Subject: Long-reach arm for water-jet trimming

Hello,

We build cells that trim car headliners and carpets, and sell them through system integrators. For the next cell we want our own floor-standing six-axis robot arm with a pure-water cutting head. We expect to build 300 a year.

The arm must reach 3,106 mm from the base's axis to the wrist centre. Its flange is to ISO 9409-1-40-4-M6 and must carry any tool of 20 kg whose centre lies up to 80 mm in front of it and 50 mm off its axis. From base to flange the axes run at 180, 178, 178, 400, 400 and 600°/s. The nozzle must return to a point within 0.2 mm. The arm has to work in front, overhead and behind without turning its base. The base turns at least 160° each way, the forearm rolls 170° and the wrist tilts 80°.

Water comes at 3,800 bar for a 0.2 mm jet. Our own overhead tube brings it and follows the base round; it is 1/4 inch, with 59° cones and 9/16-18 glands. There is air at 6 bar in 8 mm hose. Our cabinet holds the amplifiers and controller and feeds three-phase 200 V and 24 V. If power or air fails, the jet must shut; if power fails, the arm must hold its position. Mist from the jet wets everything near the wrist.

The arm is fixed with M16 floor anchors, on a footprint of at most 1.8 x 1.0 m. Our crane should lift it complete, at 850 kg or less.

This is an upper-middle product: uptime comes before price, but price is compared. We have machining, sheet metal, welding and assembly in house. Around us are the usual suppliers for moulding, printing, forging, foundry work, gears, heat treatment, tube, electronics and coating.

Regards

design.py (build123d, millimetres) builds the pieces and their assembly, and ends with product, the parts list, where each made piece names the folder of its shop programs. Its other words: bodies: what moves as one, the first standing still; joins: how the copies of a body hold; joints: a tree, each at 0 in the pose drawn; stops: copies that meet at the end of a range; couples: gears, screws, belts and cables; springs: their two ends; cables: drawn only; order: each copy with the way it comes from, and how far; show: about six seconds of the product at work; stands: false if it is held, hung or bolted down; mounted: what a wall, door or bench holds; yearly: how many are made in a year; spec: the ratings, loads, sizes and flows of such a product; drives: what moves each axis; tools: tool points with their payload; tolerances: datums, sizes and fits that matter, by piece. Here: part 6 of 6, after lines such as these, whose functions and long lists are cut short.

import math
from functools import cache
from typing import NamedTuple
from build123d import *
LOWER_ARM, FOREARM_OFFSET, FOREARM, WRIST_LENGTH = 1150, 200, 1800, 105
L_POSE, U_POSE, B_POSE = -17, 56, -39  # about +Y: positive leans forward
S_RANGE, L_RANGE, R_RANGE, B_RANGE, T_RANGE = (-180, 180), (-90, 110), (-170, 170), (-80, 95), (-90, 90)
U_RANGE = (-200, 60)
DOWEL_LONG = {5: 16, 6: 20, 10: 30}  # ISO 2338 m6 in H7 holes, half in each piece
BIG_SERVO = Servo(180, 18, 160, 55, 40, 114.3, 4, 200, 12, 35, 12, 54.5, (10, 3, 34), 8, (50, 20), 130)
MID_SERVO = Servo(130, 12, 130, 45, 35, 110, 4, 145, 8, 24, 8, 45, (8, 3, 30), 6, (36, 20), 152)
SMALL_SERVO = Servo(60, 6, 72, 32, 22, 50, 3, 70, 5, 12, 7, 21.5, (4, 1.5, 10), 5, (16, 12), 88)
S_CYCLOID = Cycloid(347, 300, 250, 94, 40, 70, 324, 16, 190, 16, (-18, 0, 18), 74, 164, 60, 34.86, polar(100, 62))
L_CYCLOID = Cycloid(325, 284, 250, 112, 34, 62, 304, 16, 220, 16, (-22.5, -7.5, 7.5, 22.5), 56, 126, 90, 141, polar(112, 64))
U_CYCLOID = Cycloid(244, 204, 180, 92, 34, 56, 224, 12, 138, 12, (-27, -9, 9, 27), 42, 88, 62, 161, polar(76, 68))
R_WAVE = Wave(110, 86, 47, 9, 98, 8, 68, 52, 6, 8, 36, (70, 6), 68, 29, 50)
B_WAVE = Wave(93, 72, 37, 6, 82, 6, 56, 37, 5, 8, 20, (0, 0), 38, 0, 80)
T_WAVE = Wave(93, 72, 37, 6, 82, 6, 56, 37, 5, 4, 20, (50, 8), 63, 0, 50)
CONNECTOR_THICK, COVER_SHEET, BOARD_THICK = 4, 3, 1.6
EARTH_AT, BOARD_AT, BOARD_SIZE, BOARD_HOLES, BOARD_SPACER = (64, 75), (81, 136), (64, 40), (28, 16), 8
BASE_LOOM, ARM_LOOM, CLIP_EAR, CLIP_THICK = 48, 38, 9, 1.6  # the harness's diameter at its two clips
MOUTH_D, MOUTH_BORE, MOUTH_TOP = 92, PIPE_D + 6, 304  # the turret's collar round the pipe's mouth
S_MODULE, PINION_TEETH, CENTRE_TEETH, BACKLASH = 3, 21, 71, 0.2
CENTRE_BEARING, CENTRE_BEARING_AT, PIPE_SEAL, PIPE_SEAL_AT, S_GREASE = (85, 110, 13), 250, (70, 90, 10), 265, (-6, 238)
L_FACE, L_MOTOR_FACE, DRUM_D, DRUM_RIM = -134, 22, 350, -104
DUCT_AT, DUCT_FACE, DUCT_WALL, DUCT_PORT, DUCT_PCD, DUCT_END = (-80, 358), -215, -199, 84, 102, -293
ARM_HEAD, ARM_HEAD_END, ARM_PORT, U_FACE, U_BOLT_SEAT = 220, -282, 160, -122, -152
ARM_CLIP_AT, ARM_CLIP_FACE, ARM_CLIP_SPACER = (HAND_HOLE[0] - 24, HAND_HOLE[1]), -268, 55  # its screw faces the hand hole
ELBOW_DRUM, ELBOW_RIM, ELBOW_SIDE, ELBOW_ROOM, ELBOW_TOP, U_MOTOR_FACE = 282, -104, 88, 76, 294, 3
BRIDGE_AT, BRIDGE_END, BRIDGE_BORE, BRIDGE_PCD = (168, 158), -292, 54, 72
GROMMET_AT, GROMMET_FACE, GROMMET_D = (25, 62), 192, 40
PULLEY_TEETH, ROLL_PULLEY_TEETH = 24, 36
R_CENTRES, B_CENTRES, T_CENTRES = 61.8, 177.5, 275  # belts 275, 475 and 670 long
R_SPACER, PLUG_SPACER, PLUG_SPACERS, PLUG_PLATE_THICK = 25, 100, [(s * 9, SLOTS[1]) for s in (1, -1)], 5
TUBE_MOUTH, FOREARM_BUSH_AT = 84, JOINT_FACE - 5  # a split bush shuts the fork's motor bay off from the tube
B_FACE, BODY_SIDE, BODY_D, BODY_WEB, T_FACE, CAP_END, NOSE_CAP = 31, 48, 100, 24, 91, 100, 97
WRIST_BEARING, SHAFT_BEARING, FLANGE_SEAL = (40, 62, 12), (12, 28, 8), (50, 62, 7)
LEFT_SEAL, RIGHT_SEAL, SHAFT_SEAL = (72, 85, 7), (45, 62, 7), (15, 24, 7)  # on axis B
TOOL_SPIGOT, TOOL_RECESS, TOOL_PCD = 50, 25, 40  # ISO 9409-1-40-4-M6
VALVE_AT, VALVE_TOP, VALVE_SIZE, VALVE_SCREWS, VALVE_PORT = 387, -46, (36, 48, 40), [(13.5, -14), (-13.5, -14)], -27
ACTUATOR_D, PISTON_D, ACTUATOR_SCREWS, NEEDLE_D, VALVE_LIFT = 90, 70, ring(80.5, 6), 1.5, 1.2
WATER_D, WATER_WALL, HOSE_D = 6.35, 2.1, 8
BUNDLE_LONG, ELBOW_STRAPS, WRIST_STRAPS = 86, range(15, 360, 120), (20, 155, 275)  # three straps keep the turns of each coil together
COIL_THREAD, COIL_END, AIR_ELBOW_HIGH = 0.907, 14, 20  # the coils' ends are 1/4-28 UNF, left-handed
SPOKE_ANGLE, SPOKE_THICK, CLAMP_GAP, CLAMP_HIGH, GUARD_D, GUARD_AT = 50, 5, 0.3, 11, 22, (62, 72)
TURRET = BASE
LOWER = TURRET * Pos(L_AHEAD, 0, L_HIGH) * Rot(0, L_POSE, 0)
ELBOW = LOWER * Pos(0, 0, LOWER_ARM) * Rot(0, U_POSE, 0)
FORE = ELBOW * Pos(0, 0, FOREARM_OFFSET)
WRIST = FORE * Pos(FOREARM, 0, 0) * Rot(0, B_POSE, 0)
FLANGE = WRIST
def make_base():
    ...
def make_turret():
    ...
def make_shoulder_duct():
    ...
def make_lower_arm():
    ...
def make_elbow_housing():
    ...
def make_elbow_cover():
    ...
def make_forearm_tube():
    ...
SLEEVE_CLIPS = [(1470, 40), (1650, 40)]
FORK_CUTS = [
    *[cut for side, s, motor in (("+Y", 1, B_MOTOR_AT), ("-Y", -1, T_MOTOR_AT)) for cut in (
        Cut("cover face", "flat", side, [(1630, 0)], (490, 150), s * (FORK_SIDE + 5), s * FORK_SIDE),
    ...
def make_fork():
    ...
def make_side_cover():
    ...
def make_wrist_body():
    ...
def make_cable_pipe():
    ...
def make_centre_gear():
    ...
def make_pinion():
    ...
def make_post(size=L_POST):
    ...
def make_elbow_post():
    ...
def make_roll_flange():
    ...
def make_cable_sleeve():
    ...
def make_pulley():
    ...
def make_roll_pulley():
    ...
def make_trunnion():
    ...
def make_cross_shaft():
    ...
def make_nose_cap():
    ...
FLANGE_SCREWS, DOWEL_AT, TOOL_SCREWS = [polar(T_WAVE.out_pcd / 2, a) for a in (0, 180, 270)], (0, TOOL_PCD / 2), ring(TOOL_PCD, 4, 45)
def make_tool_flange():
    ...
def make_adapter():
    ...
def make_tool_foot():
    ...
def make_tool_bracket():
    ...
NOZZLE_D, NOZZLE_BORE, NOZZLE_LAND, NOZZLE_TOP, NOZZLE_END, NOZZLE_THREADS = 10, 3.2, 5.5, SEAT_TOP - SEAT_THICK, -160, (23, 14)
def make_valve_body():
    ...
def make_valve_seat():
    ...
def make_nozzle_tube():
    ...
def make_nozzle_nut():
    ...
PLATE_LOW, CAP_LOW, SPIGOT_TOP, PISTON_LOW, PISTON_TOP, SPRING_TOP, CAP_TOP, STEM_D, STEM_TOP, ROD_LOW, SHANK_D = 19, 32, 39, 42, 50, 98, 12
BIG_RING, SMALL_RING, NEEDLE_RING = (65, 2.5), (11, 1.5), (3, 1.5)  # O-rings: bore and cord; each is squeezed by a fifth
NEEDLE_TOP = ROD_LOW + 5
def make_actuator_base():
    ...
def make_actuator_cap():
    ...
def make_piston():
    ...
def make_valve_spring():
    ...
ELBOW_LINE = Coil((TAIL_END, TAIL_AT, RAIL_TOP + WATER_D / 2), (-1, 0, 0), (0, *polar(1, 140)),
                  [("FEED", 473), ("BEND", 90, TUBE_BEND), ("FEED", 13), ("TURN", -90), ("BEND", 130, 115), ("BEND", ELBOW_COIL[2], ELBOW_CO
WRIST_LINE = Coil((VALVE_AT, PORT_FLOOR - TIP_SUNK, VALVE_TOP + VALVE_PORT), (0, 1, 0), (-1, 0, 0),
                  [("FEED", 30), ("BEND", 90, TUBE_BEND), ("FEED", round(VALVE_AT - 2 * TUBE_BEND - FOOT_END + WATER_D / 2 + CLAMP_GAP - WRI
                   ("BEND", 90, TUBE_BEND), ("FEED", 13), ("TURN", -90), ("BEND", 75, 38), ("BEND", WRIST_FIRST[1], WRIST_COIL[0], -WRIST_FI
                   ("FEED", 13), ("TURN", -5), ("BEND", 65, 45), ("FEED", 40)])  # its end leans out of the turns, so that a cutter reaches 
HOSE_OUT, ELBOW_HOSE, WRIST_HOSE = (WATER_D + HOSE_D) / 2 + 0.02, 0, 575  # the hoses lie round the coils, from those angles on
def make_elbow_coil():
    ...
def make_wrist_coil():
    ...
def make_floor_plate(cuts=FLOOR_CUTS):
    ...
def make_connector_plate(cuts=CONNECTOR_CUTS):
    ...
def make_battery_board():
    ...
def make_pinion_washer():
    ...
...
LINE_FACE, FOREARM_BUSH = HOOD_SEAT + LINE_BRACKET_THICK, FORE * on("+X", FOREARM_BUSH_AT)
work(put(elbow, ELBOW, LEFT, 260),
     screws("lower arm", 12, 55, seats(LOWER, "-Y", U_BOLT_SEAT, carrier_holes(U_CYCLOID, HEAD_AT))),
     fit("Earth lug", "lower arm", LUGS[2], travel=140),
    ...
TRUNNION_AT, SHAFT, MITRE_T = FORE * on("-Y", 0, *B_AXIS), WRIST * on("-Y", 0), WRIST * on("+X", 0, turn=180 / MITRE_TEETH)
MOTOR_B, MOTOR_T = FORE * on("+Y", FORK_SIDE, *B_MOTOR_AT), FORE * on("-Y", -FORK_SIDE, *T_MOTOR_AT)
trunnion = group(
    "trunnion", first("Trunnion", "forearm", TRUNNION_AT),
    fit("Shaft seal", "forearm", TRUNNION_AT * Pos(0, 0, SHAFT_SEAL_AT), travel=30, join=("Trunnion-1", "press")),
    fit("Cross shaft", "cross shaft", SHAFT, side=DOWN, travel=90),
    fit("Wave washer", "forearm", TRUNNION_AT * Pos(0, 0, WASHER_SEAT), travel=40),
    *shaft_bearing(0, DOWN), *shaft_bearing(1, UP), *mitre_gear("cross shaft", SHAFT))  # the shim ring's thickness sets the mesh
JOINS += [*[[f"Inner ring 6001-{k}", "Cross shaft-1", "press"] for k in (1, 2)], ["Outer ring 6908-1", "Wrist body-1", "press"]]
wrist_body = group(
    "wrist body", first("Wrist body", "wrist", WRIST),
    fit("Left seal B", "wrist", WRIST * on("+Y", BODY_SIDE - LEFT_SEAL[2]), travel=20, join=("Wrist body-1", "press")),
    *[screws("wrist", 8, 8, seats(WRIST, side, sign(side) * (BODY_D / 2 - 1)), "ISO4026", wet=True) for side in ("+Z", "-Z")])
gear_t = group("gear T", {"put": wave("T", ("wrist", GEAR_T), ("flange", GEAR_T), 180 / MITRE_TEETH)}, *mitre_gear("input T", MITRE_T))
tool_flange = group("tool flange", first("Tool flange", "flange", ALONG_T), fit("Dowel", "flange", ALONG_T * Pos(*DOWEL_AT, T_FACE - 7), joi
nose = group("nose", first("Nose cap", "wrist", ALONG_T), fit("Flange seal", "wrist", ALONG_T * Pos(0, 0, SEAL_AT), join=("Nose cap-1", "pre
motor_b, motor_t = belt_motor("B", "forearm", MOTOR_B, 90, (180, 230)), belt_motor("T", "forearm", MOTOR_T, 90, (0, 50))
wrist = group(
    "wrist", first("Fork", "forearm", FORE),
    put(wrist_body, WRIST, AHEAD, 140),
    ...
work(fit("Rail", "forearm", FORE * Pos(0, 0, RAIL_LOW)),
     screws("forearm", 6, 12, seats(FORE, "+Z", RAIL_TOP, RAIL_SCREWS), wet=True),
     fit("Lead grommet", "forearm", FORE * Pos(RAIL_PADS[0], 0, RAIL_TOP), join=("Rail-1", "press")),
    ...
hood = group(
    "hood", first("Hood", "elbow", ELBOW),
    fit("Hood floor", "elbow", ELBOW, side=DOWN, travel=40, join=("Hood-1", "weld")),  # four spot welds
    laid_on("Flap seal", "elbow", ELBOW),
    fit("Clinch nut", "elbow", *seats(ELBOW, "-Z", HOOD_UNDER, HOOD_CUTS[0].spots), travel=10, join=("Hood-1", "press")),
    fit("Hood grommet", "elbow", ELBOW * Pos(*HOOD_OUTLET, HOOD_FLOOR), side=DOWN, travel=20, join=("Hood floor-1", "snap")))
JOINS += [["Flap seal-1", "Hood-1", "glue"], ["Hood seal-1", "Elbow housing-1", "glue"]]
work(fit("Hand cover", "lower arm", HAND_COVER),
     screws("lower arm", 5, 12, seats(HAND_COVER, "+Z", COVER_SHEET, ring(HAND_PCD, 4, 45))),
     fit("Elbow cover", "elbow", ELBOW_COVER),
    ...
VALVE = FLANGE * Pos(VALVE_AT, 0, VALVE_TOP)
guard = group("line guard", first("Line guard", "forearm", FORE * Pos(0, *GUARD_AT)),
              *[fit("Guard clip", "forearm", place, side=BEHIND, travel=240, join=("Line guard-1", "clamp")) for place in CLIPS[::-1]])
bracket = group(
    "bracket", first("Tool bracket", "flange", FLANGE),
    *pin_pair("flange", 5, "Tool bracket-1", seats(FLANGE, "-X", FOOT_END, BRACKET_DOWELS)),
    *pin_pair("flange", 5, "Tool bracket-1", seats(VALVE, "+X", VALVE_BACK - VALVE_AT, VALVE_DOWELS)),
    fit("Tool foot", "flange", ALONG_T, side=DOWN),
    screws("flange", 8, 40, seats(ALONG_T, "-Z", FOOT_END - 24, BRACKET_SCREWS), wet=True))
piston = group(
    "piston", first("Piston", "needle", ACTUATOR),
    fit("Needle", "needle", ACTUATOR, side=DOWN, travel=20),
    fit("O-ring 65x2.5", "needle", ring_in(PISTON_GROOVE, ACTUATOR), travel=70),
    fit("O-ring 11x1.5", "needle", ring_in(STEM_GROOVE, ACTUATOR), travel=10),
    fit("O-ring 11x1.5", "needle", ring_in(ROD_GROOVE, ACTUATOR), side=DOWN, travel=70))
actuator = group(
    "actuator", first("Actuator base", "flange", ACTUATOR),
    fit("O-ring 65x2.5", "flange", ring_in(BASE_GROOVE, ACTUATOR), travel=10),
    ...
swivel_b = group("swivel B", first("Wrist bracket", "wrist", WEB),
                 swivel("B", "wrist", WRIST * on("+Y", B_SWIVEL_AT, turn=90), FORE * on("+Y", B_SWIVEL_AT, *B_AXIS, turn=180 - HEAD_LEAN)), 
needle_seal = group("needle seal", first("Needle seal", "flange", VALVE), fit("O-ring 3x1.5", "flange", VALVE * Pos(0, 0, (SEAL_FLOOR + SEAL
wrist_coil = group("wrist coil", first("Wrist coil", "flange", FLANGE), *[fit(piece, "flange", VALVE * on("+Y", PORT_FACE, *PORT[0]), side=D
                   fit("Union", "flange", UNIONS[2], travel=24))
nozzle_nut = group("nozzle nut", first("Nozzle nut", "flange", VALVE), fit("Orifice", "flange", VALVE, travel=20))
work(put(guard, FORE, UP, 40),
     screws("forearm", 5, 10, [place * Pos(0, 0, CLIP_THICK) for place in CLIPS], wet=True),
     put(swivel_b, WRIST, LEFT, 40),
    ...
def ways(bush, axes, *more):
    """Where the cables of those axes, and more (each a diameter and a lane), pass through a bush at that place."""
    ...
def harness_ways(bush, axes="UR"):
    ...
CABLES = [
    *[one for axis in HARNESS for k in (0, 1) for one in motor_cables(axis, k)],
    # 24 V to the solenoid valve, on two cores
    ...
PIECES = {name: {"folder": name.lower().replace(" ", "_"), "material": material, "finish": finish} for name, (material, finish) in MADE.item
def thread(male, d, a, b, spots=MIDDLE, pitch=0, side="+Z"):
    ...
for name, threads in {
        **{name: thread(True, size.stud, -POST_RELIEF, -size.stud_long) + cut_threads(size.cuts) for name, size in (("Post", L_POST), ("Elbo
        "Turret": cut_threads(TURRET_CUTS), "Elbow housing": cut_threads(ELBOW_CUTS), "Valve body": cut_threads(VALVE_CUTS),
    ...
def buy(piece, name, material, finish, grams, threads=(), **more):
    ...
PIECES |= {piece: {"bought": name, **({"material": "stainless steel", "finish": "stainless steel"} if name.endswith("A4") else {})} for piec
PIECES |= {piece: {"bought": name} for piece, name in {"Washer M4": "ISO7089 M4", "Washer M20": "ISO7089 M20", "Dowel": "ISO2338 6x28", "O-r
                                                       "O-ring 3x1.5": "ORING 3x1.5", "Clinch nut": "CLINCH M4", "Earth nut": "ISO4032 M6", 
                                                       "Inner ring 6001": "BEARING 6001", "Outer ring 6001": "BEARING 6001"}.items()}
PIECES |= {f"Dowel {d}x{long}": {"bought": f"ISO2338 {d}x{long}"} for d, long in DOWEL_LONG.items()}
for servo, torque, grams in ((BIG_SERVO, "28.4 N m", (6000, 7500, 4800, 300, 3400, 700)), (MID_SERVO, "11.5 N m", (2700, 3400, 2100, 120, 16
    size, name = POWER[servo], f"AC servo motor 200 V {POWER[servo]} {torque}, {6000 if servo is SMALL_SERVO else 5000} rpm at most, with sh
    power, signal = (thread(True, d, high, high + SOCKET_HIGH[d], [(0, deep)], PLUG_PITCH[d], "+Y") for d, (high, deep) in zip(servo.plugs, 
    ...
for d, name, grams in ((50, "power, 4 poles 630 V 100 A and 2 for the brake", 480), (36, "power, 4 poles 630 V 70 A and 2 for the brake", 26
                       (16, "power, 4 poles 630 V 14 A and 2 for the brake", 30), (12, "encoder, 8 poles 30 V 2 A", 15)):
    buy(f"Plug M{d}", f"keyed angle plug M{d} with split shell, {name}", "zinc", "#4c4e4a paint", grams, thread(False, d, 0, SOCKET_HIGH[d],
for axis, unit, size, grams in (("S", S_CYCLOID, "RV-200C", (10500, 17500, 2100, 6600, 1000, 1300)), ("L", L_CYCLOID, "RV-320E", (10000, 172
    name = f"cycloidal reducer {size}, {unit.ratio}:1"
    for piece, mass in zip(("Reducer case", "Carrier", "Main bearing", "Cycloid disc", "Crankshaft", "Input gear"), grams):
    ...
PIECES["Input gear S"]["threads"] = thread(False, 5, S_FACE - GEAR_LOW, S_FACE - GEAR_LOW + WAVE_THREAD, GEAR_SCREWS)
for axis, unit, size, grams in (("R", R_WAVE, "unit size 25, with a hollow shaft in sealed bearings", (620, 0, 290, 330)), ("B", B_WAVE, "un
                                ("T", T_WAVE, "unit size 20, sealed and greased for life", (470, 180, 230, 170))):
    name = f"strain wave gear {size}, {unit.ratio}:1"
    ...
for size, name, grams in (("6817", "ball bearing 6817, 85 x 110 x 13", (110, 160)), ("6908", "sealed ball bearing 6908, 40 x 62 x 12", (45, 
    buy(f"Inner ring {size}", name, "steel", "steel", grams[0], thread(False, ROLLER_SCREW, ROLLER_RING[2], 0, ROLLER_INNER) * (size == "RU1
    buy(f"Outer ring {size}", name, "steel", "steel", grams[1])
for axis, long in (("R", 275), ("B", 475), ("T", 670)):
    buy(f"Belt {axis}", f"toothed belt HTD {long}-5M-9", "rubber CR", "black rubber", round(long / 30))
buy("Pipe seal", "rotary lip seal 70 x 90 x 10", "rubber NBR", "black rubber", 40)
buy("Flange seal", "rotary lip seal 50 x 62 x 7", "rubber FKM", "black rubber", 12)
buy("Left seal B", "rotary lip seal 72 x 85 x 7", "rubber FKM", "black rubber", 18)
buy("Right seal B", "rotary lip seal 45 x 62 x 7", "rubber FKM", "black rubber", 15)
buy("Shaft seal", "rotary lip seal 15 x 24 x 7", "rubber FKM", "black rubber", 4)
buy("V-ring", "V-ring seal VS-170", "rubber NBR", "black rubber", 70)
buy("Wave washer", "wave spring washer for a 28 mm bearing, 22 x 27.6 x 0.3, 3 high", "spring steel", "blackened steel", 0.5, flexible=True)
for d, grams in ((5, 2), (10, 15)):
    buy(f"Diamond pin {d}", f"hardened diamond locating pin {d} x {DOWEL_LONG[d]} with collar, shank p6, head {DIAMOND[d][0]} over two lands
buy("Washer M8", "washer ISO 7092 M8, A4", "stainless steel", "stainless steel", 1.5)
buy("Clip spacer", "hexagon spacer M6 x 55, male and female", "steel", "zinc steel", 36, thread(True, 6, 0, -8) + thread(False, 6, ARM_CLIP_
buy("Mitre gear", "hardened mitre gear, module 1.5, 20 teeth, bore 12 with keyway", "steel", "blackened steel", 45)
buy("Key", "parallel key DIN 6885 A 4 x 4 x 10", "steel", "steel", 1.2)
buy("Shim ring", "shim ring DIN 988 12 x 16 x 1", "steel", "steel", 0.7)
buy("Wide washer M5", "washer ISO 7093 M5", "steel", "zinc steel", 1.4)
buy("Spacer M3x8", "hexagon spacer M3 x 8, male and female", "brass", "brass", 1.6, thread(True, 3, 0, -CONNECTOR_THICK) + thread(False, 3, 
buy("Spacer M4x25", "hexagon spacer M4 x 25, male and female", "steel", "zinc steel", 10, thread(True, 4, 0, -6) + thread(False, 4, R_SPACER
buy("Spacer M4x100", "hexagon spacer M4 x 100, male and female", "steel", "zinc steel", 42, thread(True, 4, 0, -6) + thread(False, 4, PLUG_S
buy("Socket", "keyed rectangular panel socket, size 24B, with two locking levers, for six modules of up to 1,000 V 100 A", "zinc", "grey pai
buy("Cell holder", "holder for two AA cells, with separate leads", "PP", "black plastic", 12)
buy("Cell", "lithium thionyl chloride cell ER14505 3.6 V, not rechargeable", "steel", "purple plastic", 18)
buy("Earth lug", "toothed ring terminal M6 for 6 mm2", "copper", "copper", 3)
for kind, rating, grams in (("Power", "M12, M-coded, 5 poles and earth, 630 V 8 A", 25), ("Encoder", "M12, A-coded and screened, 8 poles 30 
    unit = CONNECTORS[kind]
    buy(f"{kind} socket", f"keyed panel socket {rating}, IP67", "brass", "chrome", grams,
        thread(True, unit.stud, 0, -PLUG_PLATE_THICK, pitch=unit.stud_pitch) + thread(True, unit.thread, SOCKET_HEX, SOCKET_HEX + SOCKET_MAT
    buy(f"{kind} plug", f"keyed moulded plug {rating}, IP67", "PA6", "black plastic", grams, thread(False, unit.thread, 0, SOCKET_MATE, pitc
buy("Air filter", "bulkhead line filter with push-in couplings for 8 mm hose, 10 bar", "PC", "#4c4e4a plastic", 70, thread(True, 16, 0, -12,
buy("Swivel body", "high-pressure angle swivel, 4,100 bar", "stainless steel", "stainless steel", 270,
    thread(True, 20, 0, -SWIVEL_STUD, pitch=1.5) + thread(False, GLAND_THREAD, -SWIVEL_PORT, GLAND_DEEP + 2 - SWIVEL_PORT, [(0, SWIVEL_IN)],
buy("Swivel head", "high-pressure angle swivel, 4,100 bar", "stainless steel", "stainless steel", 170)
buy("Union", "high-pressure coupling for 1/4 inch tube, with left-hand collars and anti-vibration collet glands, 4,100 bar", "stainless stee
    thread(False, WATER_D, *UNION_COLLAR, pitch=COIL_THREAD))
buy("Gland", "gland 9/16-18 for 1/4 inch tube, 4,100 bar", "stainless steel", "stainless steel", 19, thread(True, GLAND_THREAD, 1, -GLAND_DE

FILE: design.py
buy("Collar", "collar 1/4-28 left-hand for 1/4 inch tube, 4,100 bar", "stainless steel", "stainless steel", 3, thread(False, WATER_D, *COLLAR_ENDS, pitch=COIL_THREAD))
buy("Buffer", "rubber buffer 30 x 40 with M8 stud", "rubber NR", "black rubber", 45, thread(True, 8, 0, -14))
buy("Eye bolt", "eye bolt DIN 580 M12", "steel", "zinc steel", 180, thread(True, 12, 0, -20))
buy("Grease plug", "screw plug DIN 908 M10 x 1", "steel", "zinc steel", 9, thread(True, 10, 0, -9, pitch=1))
buy("Grease nipple", "angled grease nipple DIN 71412 C, M8", "steel", "blackened steel", 12, thread(True, 8, 0, -6))
buy("Hose bush", "ribbed cable grommet, 40 mm hole, for 8 mm hose", "rubber EPDM", "black rubber", 24)
buy("Shoulder bush", "split multi-cable grommet with cord grip, 84 mm hole", "rubber NBR", "black rubber", 95)
buy("Bridge bush", "split multi-cable grommet with cord grip, 54 mm hole", "rubber NBR", "black rubber", 35)
buy("Pipe bush", "split multi-cable grommet with cord grip, 76 mm hole", "rubber NBR", "black rubber", 70)
buy("Forearm bush", "split grommet for four cables, 84 mm hole", "rubber NBR", "black rubber", 100)
buy("Hood seal", "self-adhesive hollow sealing strip 12 mm, cut 1,000 long", "rubber EPDM", "black rubber", 45)
buy("Flap seal", "self-adhesive hollow sealing strip 20 mm, cut 720 long", "rubber EPDM", "black rubber", 50)
buy("Hub liner", "ribbed open grommet, 110 mm hole", "rubber NBR", "black rubber", 40)
buy("Base clip", "lined P-clip 48 mm", "stainless steel", "stainless steel", 20)
buy("Arm clip", "lined P-clip 38 mm", "stainless steel", "stainless steel", 13)
buy("Hood grommet", "split grommet for two cables, 28 mm hole", "rubber EPDM", "black rubber", 5)
buy("Snap bush", "snap bushing, 80 mm hole", "PA6", "black plastic", 14)
buy("Lead grommet", "rubber sleeve grommet, 8 mm hole, for 4 mm cable", "rubber EPDM", "black rubber", 1)
buy("Tube clamp", "saddle clamp for 1/4 inch tube", "aluminium", "aluminium", 7)
buy("Solenoid valve", "3/2 solenoid valve 24 V 2 W, 10 bar, shut without current", "aluminium", "black paint", 220)
buy("Line guard", "guard tube 22 x 17 with mouthpiece", "PA6", "black plastic", 75)
buy("Guard clip", "P-clip 22 mm", "stainless steel", "stainless steel", 8)
buy("Elbow hose", "polyurethane air hose 8 x 5.5, 10 bar", "TPU", "#d9622b plastic", 210, tube=HOSE_D)
buy("Wrist hose", "polyurethane air hose 8 x 5.5, 10 bar, short", "TPU", "#d9622b plastic", 180, tube=HOSE_D)
buy("Cable tie", "cable tie 3 mm", "PA6", "white plastic", 0.3, flexible=True)
buy("Bundle strap", "cable tie 4.8 x 250", "PA6", "white plastic", 1.4, flexible=True)
buy("Needle", "valve needle 1.5 mm on a 5 mm shank with M3 end, hardened stainless steel", "stainless steel", "stainless steel", 6, thread(True, 3, ROD_LOW, NEEDLE_TOP))
buy("Needle seal", "high-pressure seal for a 1.5 mm needle, 4,100 bar", "HDPE", "white plastic", 0.05)
buy("Back-up ring", "back-up ring for a 1.5 mm needle seal, 4,100 bar", "bronze", "brass", 2.2)
buy("Orifice", "sapphire orifice 0.2 mm in its mount", "stainless steel", "stainless steel", 1.8)
buy("Vent", "sintered vent M5", "brass", "brass", 3, thread(True, 5, 0, -4))
buy("Air elbow", "push-in elbow M16 x 1.5 for 8 mm hose", "brass", "black plastic", 35, thread(True, 16, 0, -7, pitch=1.5))

if __name__ == "__main__":
    assembly = Compound(children=[
        PLACES["Floor plate"][0] * make_floor_plate(),  # Floor plate-1
        PLACES["Base"][0] * make_base(),  # Base-1
        PLACES["Connector plate"][0] * make_connector_plate(),  # Connector plate-1
        PLACES["Battery board"][0] * make_battery_board(),  # Battery board-1
        PLACES["Cable pipe"][0] * make_cable_pipe(),  # Cable pipe-1
        PLACES["Centre gear"][0] * make_centre_gear(),  # Centre gear-1
        PLACES["Pinion"][0] * make_pinion(),  # Pinion-1
        PLACES["Pinion washer"][0] * make_pinion_washer(),  # Pinion washer-1
        PLACES["Turret"][0] * make_turret(),  # Turret-1
        *[at * make_post() for at in PLACES["Post"]],  # Post
        PLACES["Swivel disc"][0] * make_swivel_disc(),  # Swivel disc-1
        PLACES["Shoulder duct"][0] * make_shoulder_duct(),  # Shoulder duct-1
        PLACES["Lower arm"][0] * make_lower_arm(),  # Lower arm-1
        PLACES["Hand cover"][0] * make_hand_cover(),  # Hand cover-1
        PLACES["Arm cap"][0] * make_arm_cap(),  # Arm cap-1
        PLACES["Elbow housing"][0] * make_elbow_housing(),  # Elbow housing-1
        PLACES["Elbow plate"][0] * make_elbow_plate(),  # Elbow plate-1
        PLACES["Elbow cover"][0] * make_elbow_cover(),  # Elbow cover-1
        PLACES["Hood"][0] * make_hood(),  # Hood-1
        PLACES["Hood panel"][0] * make_hood_panel(),  # Hood panel-1
        PLACES["Hood floor"][0] * make_hood_floor(),  # Hood floor-1
        PLACES["Hood lid"][0] * make_hood_lid(),  # Hood lid-1
        *[at * make_motor_plate() for at in PLACES["Motor plate"]],  # Motor plate
        *[at * make_pulley() for at in PLACES["Pulley"]],  # Pulley
        *[at * make_pulley_flange() for at in PLACES["Pulley flange"]],  # Pulley flange
        PLACES["Roll pulley"][0] * make_roll_pulley(),  # Roll pulley-1
        PLACES["Roll flange"][0] * make_roll_flange(),  # Roll flange-1
        PLACES["Cable sleeve"][0] * make_cable_sleeve(),  # Cable sleeve-1
        PLACES["Forearm tube"][0] * make_forearm_tube(),  # Forearm tube-1
        PLACES["Rail"][0] * make_rail(),  # Rail-1
        PLACES["Fork"][0] * make_fork(),  # Fork-1
        *[at * make_side_cover() for at in PLACES["Side cover"]],  # Side cover
        PLACES["Wrist body"][0] * make_wrist_body(),  # Wrist body-1
        PLACES["Trunnion"][0] * make_trunnion(),  # Trunnion-1
        PLACES["Cross shaft"][0] * make_cross_shaft(),  # Cross shaft-1
        PLACES["Nose cap"][0] * make_nose_cap(),  # Nose cap-1
        PLACES["Tool flange"][0] * make_tool_flange(),  # Tool flange-1
        PLACES["Adapter"][0] * make_adapter(),  # Adapter-1
        PLACES["Tool foot"][0] * make_tool_foot(),  # Tool foot-1
        PLACES["Tool bracket"][0] * make_tool_bracket(),  # Tool bracket-1
        PLACES["Spoke"][0] * make_spoke(),  # Spoke-1
        PLACES["Valve body"][0] * make_valve_body(),  # Valve body-1
        PLACES["Valve seat"][0] * make_valve_seat(),  # Valve seat-1
        PLACES["Nozzle tube"][0] * make_nozzle_tube(),  # Nozzle tube-1
        PLACES["Nozzle nut"][0] * make_nozzle_nut(),  # Nozzle nut-1
        PLACES["Actuator base"][0] * make_actuator_base(),  # Actuator base-1
        PLACES["Actuator cap"][0] * make_actuator_cap(),  # Actuator cap-1
        PLACES["Piston"][0] * make_piston(),  # Piston-1
        PLACES["Valve spring"][0] * make_valve_spring(),  # Valve spring-1
        PLACES["Elbow coil"][0] * make_elbow_coil(),  # Elbow coil-1
        PLACES["Wrist coil"][0] * make_wrist_coil(),  # Wrist coil-1
        PLACES["Plug plate"][0] * make_plug_plate(),  # Plug plate-1
        *[at * make_elbow_post() for at in PLACES["Elbow post"]],  # Elbow post
        PLACES["Swivel strap"][0] * make_swivel_strap(),  # Swivel strap-1
        PLACES["Line bracket"][0] * make_line_bracket(),  # Line bracket-1
        PLACES["Wrist bracket"][0] * make_wrist_bracket(),  # Wrist bracket-1
        *[at * make_socket() for at in PLACES["Socket"]],  # Socket
        *[at * make_earth_lug() for at in PLACES["Earth lug"]],  # Earth lug
        *[at * make_nut(6, 10, 5.2) for at in PLACES["Earth nut"]],  # Earth nut
        *[at * make_spacer(3, 5.5, BOARD_SPACER, CONNECTOR_THICK) for at in PLACES["Spacer M3x8"]],  # Spacer M3x8
        PLACES["Cell holder"][0] * make_cell_holder(),  # Cell holder-1
        *[at * make_cell() for at in PLACES["Cell"]],  # Cell
        PLACES["Reducer case S"][0] * make_reducer_case(S_CYCLOID),  # Reducer case S-1
        PLACES["Oil seal S"][0] * make_reducer_seal(S_CYCLOID),  # Oil seal S-1
        PLACES["Case O-ring S"][0] * make_o_ring(*case_ring(S_CYCLOID)[1:]),  # Case O-ring S-1
        *[at * make_main_bearing(S_CYCLOID) for at in PLACES["Main bearing S"]],  # Main bearing S
        PLACES["Carrier S"][0] * make_carrier(S_CYCLOID),  # Carrier S-1
        *[at * make_cycloid_disc(S_CYCLOID) for at in PLACES["Cycloid disc S"]],  # Cycloid disc S
        *[at * make_crank(S_CYCLOID) for at in PLACES["Crankshaft S"]],  # Crankshaft S
        PLACES["Input gear S"][0] * make_hollow_input(),  # Input gear S-1
        PLACES["Inner ring 6817"][0] * make_bearing_ring(CENTRE_BEARING, outer=False),  # Inner ring 6817-1
        PLACES["Outer ring 6817"][0] * make_bearing_ring(CENTRE_BEARING, outer=True),  # Outer ring 6817-1
        PLACES["Pipe seal"][0] * make_lip_seal(PIPE_SEAL),  # Pipe seal-1
        PLACES["Air filter"][0] * make_air_filter(),  # Air filter-1
        *[at * make_washer(*WASHERS["Washer M20"]) for at in PLACES["Washer M20"]],  # Washer M20
        PLACES["Reducer case L"][0] * make_reducer_case(L_CYCLOID),  # Reducer case L-1
        PLACES["Oil seal L"][0] * make_reducer_seal(L_CYCLOID),  # Oil seal L-1
        PLACES["Case O-ring L"][0] * make_o_ring(*case_ring(L_CYCLOID)[1:]),  # Case O-ring L-1
        *[at * make_main_bearing(L_CYCLOID) for at in PLACES["Main bearing L"]],  # Main bearing L
        PLACES["Carrier L"][0] * make_carrier(L_CYCLOID),  # Carrier L-1
        *[at * make_cycloid_disc(L_CYCLOID) for at in PLACES["Cycloid disc L"]],  # Cycloid disc L
        *[at * make_crank(L_CYCLOID) for at in PLACES["Crankshaft L"]],  # Crankshaft L
        PLACES["Input gear L"][0] * make_input_gear(L_CYCLOID, BIG_SERVO, L_FACE - L_MOTOR_FACE),  # Input gear L-1
        *[at * make_stator(BIG_SERVO) for at in PLACES["Stator 4.4 kW"]],  # Stator 4.4 kW

        *[at * make_motor_housing(BIG_SERVO) for at in PLACES["Motor housing 4.4 kW"]],  # Motor housing 4.4 kW
        *[at * make_brake(BIG_SERVO) for at in PLACES["Brake 4.4 kW"]],  # Brake 4.4 kW
        *[at * make_encoder(BIG_SERVO) for at in PLACES["Encoder 4.4 kW"]],  # Encoder 4.4 kW
        *[at * make_motor_bearing(BIG_SERVO) for at in PLACES["Motor bearing 4.4 kW"]],  # Motor bearing 4.4 kW
        *[at * make_rotor(BIG_SERVO) for at in PLACES["Rotor 4.4 kW"]],  # Rotor 4.4 kW
        *[at * make_swivel_body() for at in PLACES["Swivel body"]],  # Swivel body
        *[at * make_swivel_head() for at in PLACES["Swivel head"]],  # Swivel head
        *[at * make_nut(20, 30, 10) for at in PLACES["Swivel nut"]],  # Swivel nut
        *[at * make_plug(50) for at in PLACES["Plug M50"]],  # Plug M50
        PLACES["Plug M36"][0] * make_plug(36),  # Plug M36-1
        *[at * make_plug(16) for at in PLACES["Plug M16"]],  # Plug M16
        *[at * make_plug(20) for at in PLACES["Plug M20"]],  # Plug M20
        PLACES["Buffer"][0] * make_buffer(),  # Buffer-1
        PLACES["Eye bolt"][0] * make_eye_bolt(),  # Eye bolt-1
        PLACES["Grease plug"][0] * make_grease_plug(),  # Grease plug-1
        PLACES["Grease nipple"][0] * make_grease_nipple(),  # Grease nipple-1
        PLACES["Shoulder bush"][0] * make_bush(DUCT_PORT, harness_ways(SHOULDER_BUSH)),  # Shoulder bush-1
        PLACES["Pipe bush"][0] * make_bush(MOUTH_BORE, harness_ways(PIPE_BUSH, "SLUR")),  # Pipe bush-1
        PLACES["Hub liner"][0] * make_hub_liner(),  # Hub liner-1
        PLACES["Base clip"][0] * make_clip(BASE_LOOM, 6, BASE_LOOM / 2 + CLIP_EAR),  # Base clip-1
        PLACES["Arm clip"][0] * make_clip(ARM_LOOM, 6, ARM_LOOM / 2 + CLIP_EAR),  # Arm clip-1
        PLACES["Clip spacer"][0] * make_spacer(6, 10, ARM_CLIP_SPACER, 8),  # Clip spacer-1
        PLACES["Rear seal R"][0] * make_input_ring("Rear seal"),  # Rear seal R-1
        PLACES["Rear bearing R"][0] * make_input_ring("Rear bearing"),  # Rear bearing R-1
        PLACES["Front bearing R"][0] * make_input_ring("Front bearing"),  # Front bearing R-1
        PLACES["Front seal R"][0] * make_input_ring("Front seal"),  # Front seal R-1
        PLACES["V-ring"][0] * make_v_ring(),  # V-ring-1
        PLACES["Circular spline R"][0] * make_circular_spline(R_WAVE),  # Circular spline R-1
        PLACES["Flexspline R"][0] * make_flexspline(R_WAVE),  # Flexspline R-1
        PLACES["Wave generator R"][0] * make_wave_generator(R_WAVE),  # Wave generator R-1
        *[at * make_stator(SMALL_SERVO) for at in PLACES["Stator 400 W"]],  # Stator 400 W
        *[at * make_motor_housing(SMALL_SERVO) for at in PLACES["Motor housing 400 W"]],  # Motor housing 400 W
        *[at * make_brake(SMALL_SERVO) for at in PLACES["Brake 400 W"]],  # Brake 400 W
        *[at * make_encoder(SMALL_SERVO) for at in PLACES["Encoder 400 W"]],  # Encoder 400 W
        *[at * make_motor_bearing(SMALL_SERVO) for at in PLACES["Motor bearing 400 W"]],  # Motor bearing 400 W
        *[at * make_rotor(SMALL_SERVO) for at in PLACES["Rotor 400 W"]],  # Rotor 400 W
        *[at * make_plug(12) for at in PLACES["Plug M12"]],  # Plug M12
        *[at * make_wrist_socket("Power") for at in PLACES["Power socket"]],  # Power socket
        *[at * make_wrist_socket("Encoder") for at in PLACES["Encoder socket"]],  # Encoder socket
        PLACES["Solenoid socket"][0] * make_wrist_socket("Solenoid"),  # Solenoid socket-1
        *[at * make_wrist_plug("Power") for at in PLACES["Power plug"]],  # Power plug
        *[at * make_wrist_plug("Encoder") for at in PLACES["Encoder plug"]],  # Encoder plug
        PLACES["Solenoid plug"][0] * make_wrist_plug("Solenoid"),  # Solenoid plug-1
        *[at * make_spacer(4, 8, PLUG_SPACER, 6) for at in PLACES["Spacer M4x100"]],  # Spacer M4x100
        PLACES["Reducer case U"][0] * make_reducer_case(U_CYCLOID),  # Reducer case U-1
        PLACES["Oil seal U"][0] * make_reducer_seal(U_CYCLOID),  # Oil seal U-1
        PLACES["Case O-ring U"][0] * make_o_ring(*case_ring(U_CYCLOID)[1:]),  # Case O-ring U-1
        *[at * make_main_bearing(U_CYCLOID) for at in PLACES["Main bearing U"]],  # Main bearing U
        PLACES["Carrier U"][0] * make_carrier(U_CYCLOID),  # Carrier U-1
        *[at * make_cycloid_disc(U_CYCLOID) for at in PLACES["Cycloid disc U"]],  # Cycloid disc U
        *[at * make_crank(U_CYCLOID) for at in PLACES["Crankshaft U"]],  # Crankshaft U
        PLACES["Input gear U"][0] * make_input_gear(U_CYCLOID, MID_SERVO, U_FACE - U_MOTOR_FACE),  # Input gear U-1
        PLACES["Stator 1.8 kW"][0] * make_stator(MID_SERVO),  # Stator 1.8 kW-1
        PLACES["Motor housing 1.8 kW"][0] * make_motor_housing(MID_SERVO),  # Motor housing 1.8 kW-1
        PLACES["Brake 1.8 kW"][0] * make_brake(MID_SERVO),  # Brake 1.8 kW-1
        PLACES["Encoder 1.8 kW"][0] * make_encoder(MID_SERVO),  # Encoder 1.8 kW-1
        *[at * make_motor_bearing(MID_SERVO) for at in PLACES["Motor bearing 1.8 kW"]],  # Motor bearing 1.8 kW
        PLACES["Rotor 1.8 kW"][0] * make_rotor(MID_SERVO),  # Rotor 1.8 kW-1
        PLACES["Inner ring RU124"][0] * make_roller_ring(outer=False),  # Inner ring RU124-1
        PLACES["Outer ring RU124"][0] * make_roller_ring(outer=True),  # Outer ring RU124-1
        *[at * make_spacer(4, 8, R_SPACER, 6) for at in PLACES["Spacer M4x25"]],  # Spacer M4x25
        PLACES["Belt R"][0] * make_belt(R_CENTRES, ROLL_PULLEY_TEETH),  # Belt R-1
        *[at * make_washer(*WASHERS["Washer M4"]) for at in PLACES["Washer M4"]],  # Washer M4
        PLACES["Hose bush"][0] * make_bush(GROMMET_D, [(HOSE_D, (0, 0))]),  # Hose bush-1
        PLACES["Bridge bush"][0] * make_bush(BRIDGE_BORE, harness_ways(BRIDGE_BUSH)),  # Bridge bush-1
        PLACES["Forearm bush"][0] * make_bush(TUBE_MOUTH, ways(FOREARM_BUSH, "BT")),  # Forearm bush-1
        PLACES["Snap bush"][0] * make_snap_bush(),  # Snap bush-1
        *[at * make_bearing_ring(SHAFT_BEARING, outer=False) for at in PLACES["Inner ring 6001"]],  # Inner ring 6001
        *[at * make_bearing_ring(SHAFT_BEARING, outer=True) for at in PLACES["Outer ring 6001"]],  # Outer ring 6001
        *[at * make_washer(*WASHERS["Shim ring"]) for at in PLACES["Shim ring"]],  # Shim ring
        *[at * make_key() for at in PLACES["Key"]],  # Key
        *[at * make_mitre_gear() for at in PLACES["Mitre gear"]],  # Mitre gear
        *[at * make_washer(*WASHERS["Wide washer M5"]) for at in PLACES["Wide washer M5"]],  # Wide washer M5
        PLACES["Circular spline T"][0] * make_circular_spline(T_WAVE),  # Circular spline T-1
        PLACES["Output bearing T"][0] * make_output_bearing(T_WAVE),  # Output bearing T-1
        PLACES["Flexspline T"][0] * make_flexspline(T_WAVE),  # Flexspline T-1
        PLACES["Wave generator T"][0] * make_wave_generator(T_WAVE),  # Wave generator T-1
        PLACES["Flange seal"][0] * make_lip_seal(FLANGE_SEAL),  # Flange seal-1
        PLACES["Circular spline B"][0] * make_circular_spline(B_WAVE),  # Circular spline B-1
        PLACES["Output bearing B"][0] * make_output_bearing(B_WAVE),  # Output bearing B-1
        PLACES["Flexspline B"][0] * make_flexspline(B_WAVE),  # Flexspline B-1
        PLACES["Wave generator B"][0] * make_wave_generator(B_WAVE),  # Wave generator B-1
        PLACES["Inner ring 6908"][0] * make_bearing_ring(WRIST_BEARING, outer=False),  # Inner ring 6908-1
        PLACES["Outer ring 6908"][0] * make_bearing_ring(WRIST_BEARING, outer=True),  # Outer ring 6908-1
        PLACES["Left seal B"][0] * make_lip_seal(LEFT_SEAL),  # Left seal B-1
        PLACES["Right seal B"][0] * make_lip_seal(RIGHT_SEAL),  # Right seal B-1
        PLACES["Shaft seal"][0] * make_lip_seal(SHAFT_SEAL),  # Shaft seal-1
        PLACES["Wave washer"][0] * make_wave_washer(),  # Wave washer-1
        PLACES["Dowel"][0] * make_dowel(6, 28),  # Dowel-1
        *[at * make_dowel(5, DOWEL_LONG[5]) for at in PLACES["Dowel 5x16"]],  # Dowel 5x16
        *[at * make_dowel(6, DOWEL_LONG[6]) for at in PLACES["Dowel 6x20"]],  # Dowel 6x20
        *[at * make_dowel(10, DOWEL_LONG[10]) for at in PLACES["Dowel 10x30"]],  # Dowel 10x30
        *[at * make_diamond_pin(5) for at in PLACES["Diamond pin 5"]],  # Diamond pin 5
        *[at * make_diamond_pin(10) for at in PLACES["Diamond pin 10"]],  # Diamond pin 10
        *[at * make_washer(*WASHERS["Washer M8"]) for at in PLACES["Washer M8"]],  # Washer M8
        PLACES["Belt B"][0] * make_belt(B_CENTRES),  # Belt B-1
        PLACES["Belt T"][0] * make_belt(T_CENTRES),  # Belt T-1
        PLACES["Lead grommet"][0] * make_lead_grommet(),  # Lead grommet-1
        *[at * make_union() for at in PLACES["Union"]],  # Union
        *[at * make_tube_clamp() for at in PLACES["Tube clamp"]],  # Tube clamp
        PLACES["Solenoid valve"][0] * make_solenoid_valve(),  # Solenoid valve-1
        *[at * make_clinch_nut() for at in PLACES["Clinch nut"]],  # Clinch nut
        PLACES["Hood grommet"][0] * make_hood_grommet(),  # Hood grommet-1
        PLACES["Hood seal"][0] * make_hood_seal(),  # Hood seal-1
        PLACES["Flap seal"][0] * make_flap_seal(),  # Flap seal-1
        PLACES["Line guard"][0] * make_line_guard(),  # Line guard-1
        *[at * make_clip(GUARD_D, 5, GUARD_AT[0] - SLEEVE_CLIPS[0][1]) for at in PLACES["Guard clip"]],  # Guard clip
        PLACES["Needle"][0] * make_needle(),  # Needle-1
        *[at * make_o_ring(*BIG_RING) for at in PLACES["O-ring 65x2.5"]],  # O-ring 65x2.5
        *[at * make_o_ring(*SMALL_RING) for at in PLACES["O-ring 11x1.5"]],  # O-ring 11x1.5
        PLACES["Vent"][0] * make_vent(),  # Vent-1
        PLACES["Air elbow"][0] * make_air_elbow(),  # Air elbow-1
        PLACES["Needle seal"][0] * make_needle_seal(),  # Needle seal-1
        PLACES["O-ring 3x1.5"][0] * make_o_ring(*NEEDLE_RING),  # O-ring 3x1.5-1
        *[at * make_gland() for at in PLACES["Gland"]],  # Gland
        PLACES["Collar"][0] * make_collar(),  # Collar-1
        PLACES["Orifice"][0] * make_orifice(),  # Orifice-1
        PLACES["Back-up ring"][0] * make_back_up_ring(),  # Back-up ring-1
        PLACES["Elbow hose"][0] * make_hose_coil(ELBOW_LINE, ELBOW_HOSE),  # Elbow hose-1
        *[at * make_tie() for at in PLACES["Cable tie"]],  # Cable tie
        *[at * make_bundle_strap(BUNDLE_LONG) for at in PLACES["Bundle strap"]],  # Bundle strap
        PLACES["Wrist hose"][0] * make_hose_coil(WRIST_LINE, WRIST_HOSE),  # Wrist hose-1
        *[at * make_screw("ISO7380", 4, 6) for at in PLACES["Button screw M4x6"]],  # Button screw M4x6
        *[at * make_screw("ISO7380", 5, 10) for at in PLACES["Button screw M5x10"]],  # Button screw M5x10
        *[at * make_screw("ISO7380", 5, 12) for at in PLACES["Button screw M5x12"]],  # Button screw M5x12
        *[at * make_screw("ISO7380", 6, 12) for at in PLACES["Button screw M6x12"]],  # Button screw M6x12
        *[at * make_screw("ISO4762", 3, 6) for at in PLACES["Cap screw M3x6"]],  # Cap screw M3x6
        *[at * make_screw("ISO4762", 3, 16) for at in PLACES["Cap screw M3x16"]],  # Cap screw M3x16
        *[at * make_screw("ISO4762", 4, 8) for at in PLACES["Cap screw M4x8"]],  # Cap screw M4x8
        *[at * make_screw("ISO4762", 4, 12) for at in PLACES["Cap screw M4x12"]],  # Cap screw M4x12
        *[at * make_screw("ISO4762", 5, 12) for at in PLACES["Cap screw M5x12"]],  # Cap screw M5x12
        *[at * make_screw("ISO4762", 5, 16) for at in PLACES["Cap screw M5x16"]],  # Cap screw M5x16
        *[at * make_screw("ISO4762", 5, 20) for at in PLACES["Cap screw M5x20"]],  # Cap screw M5x20
        *[at * make_screw("ISO4762", 5, 25) for at in PLACES["Cap screw M5x25"]],  # Cap screw M5x25
        *[at * make_screw("ISO4762", 6, 20) for at in PLACES["Cap screw M6x20"]],  # Cap screw M6x20
        PLACES["Cap screw M6x25"][0] * make_screw("ISO4762", 6, 25),  # Cap screw M6x25-1
        *[at * make_screw("ISO4762", 6, 30) for at in PLACES["Cap screw M6x30"]],  # Cap screw M6x30
        *[at * make_screw("ISO4762", 6, 35) for at in PLACES["Cap screw M6x35"]],  # Cap screw M6x35
        *[at * make_screw("ISO4762", 8, 20) for at in PLACES["Cap screw M8x20"]],  # Cap screw M8x20
        *[at * make_screw("ISO4762", 8, 25) for at in PLACES["Cap screw M8x25"]],  # Cap screw M8x25
        *[at * make_screw("ISO4762", 8, 30) for at in PLACES["Cap screw M8x30"]],  # Cap screw M8x30
        *[at * make_screw("ISO4762", 12, 25) for at in PLACES["Cap screw M12x25"]],  # Cap screw M12x25
        *[at * make_screw("ISO4762", 12, 35) for at in PLACES["Cap screw M12x35"]],  # Cap screw M12x35
        *[at * make_screw("ISO4762", 12, 45) for at in PLACES["Cap screw M12x45"]],  # Cap screw M12x45
        *[at * make_screw("ISO4762", 12, 50) for at in PLACES["Cap screw M12x50"]],  # Cap screw M12x50
        *[at * make_screw("ISO4762", 12, 55) for at in PLACES["Cap screw M12x55"]],  # Cap screw M12x55
        *[at * make_screw("ISO4762", 16, 45) for at in PLACES["Cap screw M16x45"]],  # Cap screw M16x45
        *[at * make_screw("ISO4762", 16, 55) for at in PLACES["Cap screw M16x55"]],  # Cap screw M16x55
        *[at * make_screw("ISO4762", 20, 45) for at in PLACES["Cap screw M20x45"]],  # Cap screw M20x45
        *[at * make_screw("ISO4026", 8, 8) for at in PLACES["Screw plug M8x8"]],  # Screw plug M8x8
        *[at * make_screw("ISO4026", 8, 10) for at in PLACES["Screw plug M8x10"]],  # Screw plug M8x10
        PLACES["Screw plug M10x10"][0] * make_screw("ISO4026", 10, 10),  # Screw plug M10x10-1
        *[at * make_screw("ISO4762", 4, 16) for at in PLACES["Stainless screw M4x16"]],  # Stainless screw M4x16
        *[at * make_screw("ISO4762", 4, 30) for at in PLACES["Stainless screw M4x30"]],  # Stainless screw M4x30
        *[at * make_screw("ISO4762", 5, 10) for at in PLACES["Stainless screw M5x10"]],  # Stainless screw M5x10
        *[at * make_screw("ISO4762", 5, 12) for at in PLACES["Stainless screw M5x12"]],  # Stainless screw M5x12
        *[at * make_screw("ISO4762", 5, 50) for at in PLACES["Stainless screw M5x50"]],  # Stainless screw M5x50
        *[at * make_screw("ISO4762", 6, 12) for at in PLACES["Stainless screw M6x12"]],  # Stainless screw M6x12
        *[at * make_screw("ISO4762", 6, 16) for at in PLACES["Stainless screw M6x16"]],  # Stainless screw M6x16
        PLACES["Stainless screw M6x25"][0] * make_screw("ISO4762", 6, 25),  # Stainless screw M6x25-1
        *[at * make_screw("ISO4762", 6, 50) for at in PLACES["Stainless screw M6x50"]],  # Stainless screw M6x50
        *[at * make_screw("ISO4762", 6, 65) for at in PLACES["Stainless screw M6x65"]],  # Stainless screw M6x65
        *[at * make_screw("ISO4762", 6, 70) for at in PLACES["Stainless screw M6x70"]],  # Stainless screw M6x70
        *[at * make_screw("ISO4026", 8, 8) for at in PLACES["Stainless screw M8x8"]],  # Stainless screw M8x8
        *[at * make_screw("ISO4762", 8, 35) for at in PLACES["Stainless screw M8x35"]],  # Stainless screw M8x35
        *[at * make_screw("ISO4762", 8, 40) for at in PLACES["Stainless screw M8x40"]],  # Stainless screw M8x40
    ])


def hinge(name, fixed, moves, place, axis, limits=None, pose=0):
    return {"name": name, "type": "hinge", "on": fixed, "moves": moves, "at": where(place, 0, 0, 0), "axis": way(place, *axis), **({"range": [v - pose for v in limits]} if limits else {})}


def geared(follows, drive, ratio, follower, driver):
    return {"follows": follows, "drive": drive, "ratio": ratio, "between": [follower, driver], "unit": True}


def drive(axis, rated, peak, speed, **more):
    return {"joint": axis, "by": list(MOTORS[axis][3:]), "rated": rated, "peak": peak, "speed": speed, "brake": True, **more}


TOOL_PILOT = (TOOL_RECESS / 2, 0, WRIST_LENGTH - 2)


def true_to_axis(*spots):
    """Round features within a zone of 0.02, from the tool flange's joint face and its pilot."""
    return {"datums": [[0, TOOL_RECESS / 2 + 2, WRIST_LENGTH], list(TOOL_PILOT)], "features": [{"at": list(spot), "position": 0.02} for spot in spots]}


product = {
    "name": "Six-axis long-reach waterjet robot",
    "yearly": 300,

    "pieces": PIECES,
    # Each coil is listed on the link that holds its front end, and its whip on the link whose clamps hold the rear end; the two wind up as one spring when R or T turns
    "bodies": BODIES,
    "joins": JOINS,
    "joints": [
        hinge("S", "base", "turret", TURRET, UP, S_RANGE),
        hinge("L", "turret", "lower arm", LOWER, LEFT, L_RANGE, L_POSE),
        hinge("U", "lower arm", "elbow", ELBOW, LEFT, U_RANGE, U_POSE),
        hinge("R", "elbow", "forearm", FORE, AHEAD, R_RANGE),
        hinge("B", "forearm", "wrist", WRIST, LEFT, B_RANGE, B_POSE),
        hinge("T", "wrist", "flange", FLANGE, AHEAD, T_RANGE),
        hinge("input S", "turret", "input S", TURRET, UP),
        hinge("rotor S", "turret", "rotor S", PINION, UP),
        hinge("rotor L", "turret", "rotor L", LOWER, LEFT),
        hinge("rotor U", "elbow", "rotor U", ELBOW, LEFT),
        hinge("input R", "elbow", "input R", GEAR_R, UP),
        hinge("rotor R", "elbow", "rotor R", MOTOR_R, UP),
        hinge("input B", "forearm", "input B", WRIST, LEFT),
        hinge("rotor B", "forearm", "rotor B", MOTOR_B, UP),
        hinge("input T", "wrist", "input T", WRIST, AHEAD),
        hinge("cross shaft", "wrist", "cross shaft", SHAFT, UP),
        hinge("rotor T", "forearm", "rotor T", MOTOR_T, UP),
        *[hinge(f"swivel {axis}", body, f"swivel {axis}", place, UP) for axis, (body, place, _) in SWIVELS.items()],
        {"name": "valve", "type": "slide", "on": "flange", "moves": "needle", "at": where(VALVE, 0, 0, PISTON_LOW), "axis": way(VALVE, *UP), "range": [0, VALVE_LIFT]},
    ],
    "stops": [{"joint": "valve", "at": 0, "between": ["Needle-1", "Valve seat-1"]}, {"joint": "valve", "at": VALVE_LIFT, "between": ["Piston-1", "Actuator cap-1"]}],
    "couples": [
        geared("input S", "S", -S_CYCLOID.ratio, "Input gear S-1", "Crankshaft S-1"),
        {"follows": "rotor S", "drive": "input S", "ratio": -CENTRE_TEETH / PINION_TEETH, "between": ["Pinion-1", "Centre gear-1"]},
        geared("rotor L", "L", L_CYCLOID.ratio, "Input gear L-1", "Crankshaft L-1"),
        geared("rotor U", "U", -U_CYCLOID.ratio, "Input gear U-1", "Crankshaft U-1"),
        *[geared(f"input {axis}", axis, -unit.ratio, f"Wave generator {axis}-1", f"Flexspline {axis}-1") for axis, unit in zip("RBT", (R_WAVE, B_WAVE, T_WAVE))],
        {"follows": "rotor R", "drive": "input R", "between": ["Pulley-1", "Roll pulley-1"], "belt": "Belt R-1"},
        {"follows": "rotor B", "drive": "input B", "between": ["Pulley-2", "Pulley-4"], "belt": "Belt B-1"},
        {"follows": "cross shaft", "drive": "input T", "ratio": -1, "between": ["Mitre gear-1", "Mitre gear-2"]},
        {"follows": "rotor T", "drive": "cross shaft", "between": ["Pulley-3", "Pulley-5"], "belt": "Belt T-1"},  # bending B turns this train too
        *[{"follows": f"swivel {axis}", "drive": axis, "ratio": ratio, "cable": True} for axis, ratio in (("L", 1), ("U", -1), ("B", -1))],  # the stiff water tube turns each like a crank
    ],
    # Motor torque times ratio times efficiency, or the reducer's own limit where that is less.
    "drives": [drive("S", 1960, 4900, 180), drive("L", 3130, 7800, 178), drive("U", 1070, 2690, 178), drive("R", 51, 127, 400), drive("B", 44, 96, 400), drive("T", 33, 73, 600, **{"with": "B"}),
               {"joint": "valve", "by": ["Actuator cap-1", "Piston-1"], "rated": 2100, "peak": 2100, "speed": 50}],
    "tools": [{"on": "Tool flange-1", "at": where(FLANGE, WRIST_LENGTH, 0, 0), "payload_kg": 20}],
    "springs": [{"copy": "Valve spring-1", "from": ["needle", where(VALVE, 0, 0, PISTON_TOP)], "to": ["flange", where(VALVE, 0, 0, SPRING_TOP)]}],
    # Supplies, all from the cabinet, through the three sockets on the base, whose modules are:
    #   middle    three double modules, 2 poles 100 A each, for the phases of S and L; earth on the frame
    #   right     two of 2 poles 70 A for U, two of 8 poles 16 A for R, B and T, and one of 17 poles 10 A for the brakes and the solenoid; earth on the frame
    #   left      three of 12 poles 10 A for the encoders
    #   motors    three-phase 200 V from six amplifiers, 5 kVA in all. Peak current: S and L 84 A on 4 x 6 mm2 (cable 13), U 42 A on 4 x 2.5 mm2 (cable 10),
    #             R, B and T 8.5 A on 4 x 0.75 mm2 (cable 6.5)
    #   earth     from the stud, which takes the shop's earth lead between its nuts, on 6 mm2 to the power sockets and to the lower arm, which carries no motor;
    #             each power cable's fourth core earths its motor and the link that carries it
    #   brakes    24 V 4 A, one relay output each, on two more cores of each power cable: S and L 1 A, U 0.5 A, R, B and T 0.3 A
    #   encoders  5 V 1 A, with one serial pair each, to the amplifiers' encoder inputs (cable 5)
    #   back-up   3.6 V 0.2 mA from two cells, each through a fuse and a diode of the battery board (cables 1.2 and 3), on two cores of each encoder cable
    #   solenoid  24 V 0.1 A from a safe output (cable 4)
    # The stop button and the fence open the cabinet's two contactors: motors, brakes and solenoid lose their supply, the brakes close and the needle shuts.
    "cables": CABLES,
    "order": ORDER,
    "show": [
        {"move": {"S": -90, "L": 45, "U": -30, "B": -15}, "seconds": 1.1},
        {"move": {"valve": VALVE_LIFT}, "seconds": 0.1},
        {"move": {"S": -60, "L": 62, "U": -62, "B": 0}, "seconds": 0.8},
        {"move": {"S": -25, "L": 35, "U": -15, "R": 35, "B": -20, "T": -60}, "seconds": 0.9},
        {"move": {"S": 25, "R": -35, "T": 60}, "seconds": 1},
        {"move": {"S": 90, "L": 55, "U": -50, "R": 0, "B": -5, "T": 0}, "seconds": 1.1},
        {"move": {"valve": 0}, "seconds": 0.1},
        {"move": {"S": 0, "L": 0, "U": 0, "B": 0}, "seconds": 1.1},
    ],
    # The flange's round dowel stands 20 from a close pilot on either side, so its holes and these pilots are held to close positions.
    "tolerances": {"Tool flange": true_to_axis((*DOWEL_AT, T_FACE + 7), (T_WAVE.spigot / 2, 0, T_FACE + 2), TOOL_PILOT), "Adapter": true_to_axis((*DOWEL_AT, WRIST_LENGTH + 4), TOOL_PILOT)},
    "mounted": ["Floor plate-1"],  # by M16 floor anchors in its 18 mm holes before it is run; they belong to the floor
    "stands": False,
    "spec": {
        "grams": 706000,  # 495 kg arm, 203 kg floor plate, and an estimated 8 kg of head and coils
        "mates": [["Tool flange-1", "PCD 40"]],
        "flows": [{"of": "water", "bar": 3800, "in": where(VALVE, 0, 7, VALVE_PORT), "out": where(VALVE, 0, 0, NOZZLE_END + 3), "open": {"valve": VALVE_LIFT}, "shut": {"valve": 0}, "bore": 0.2}],
    },
}
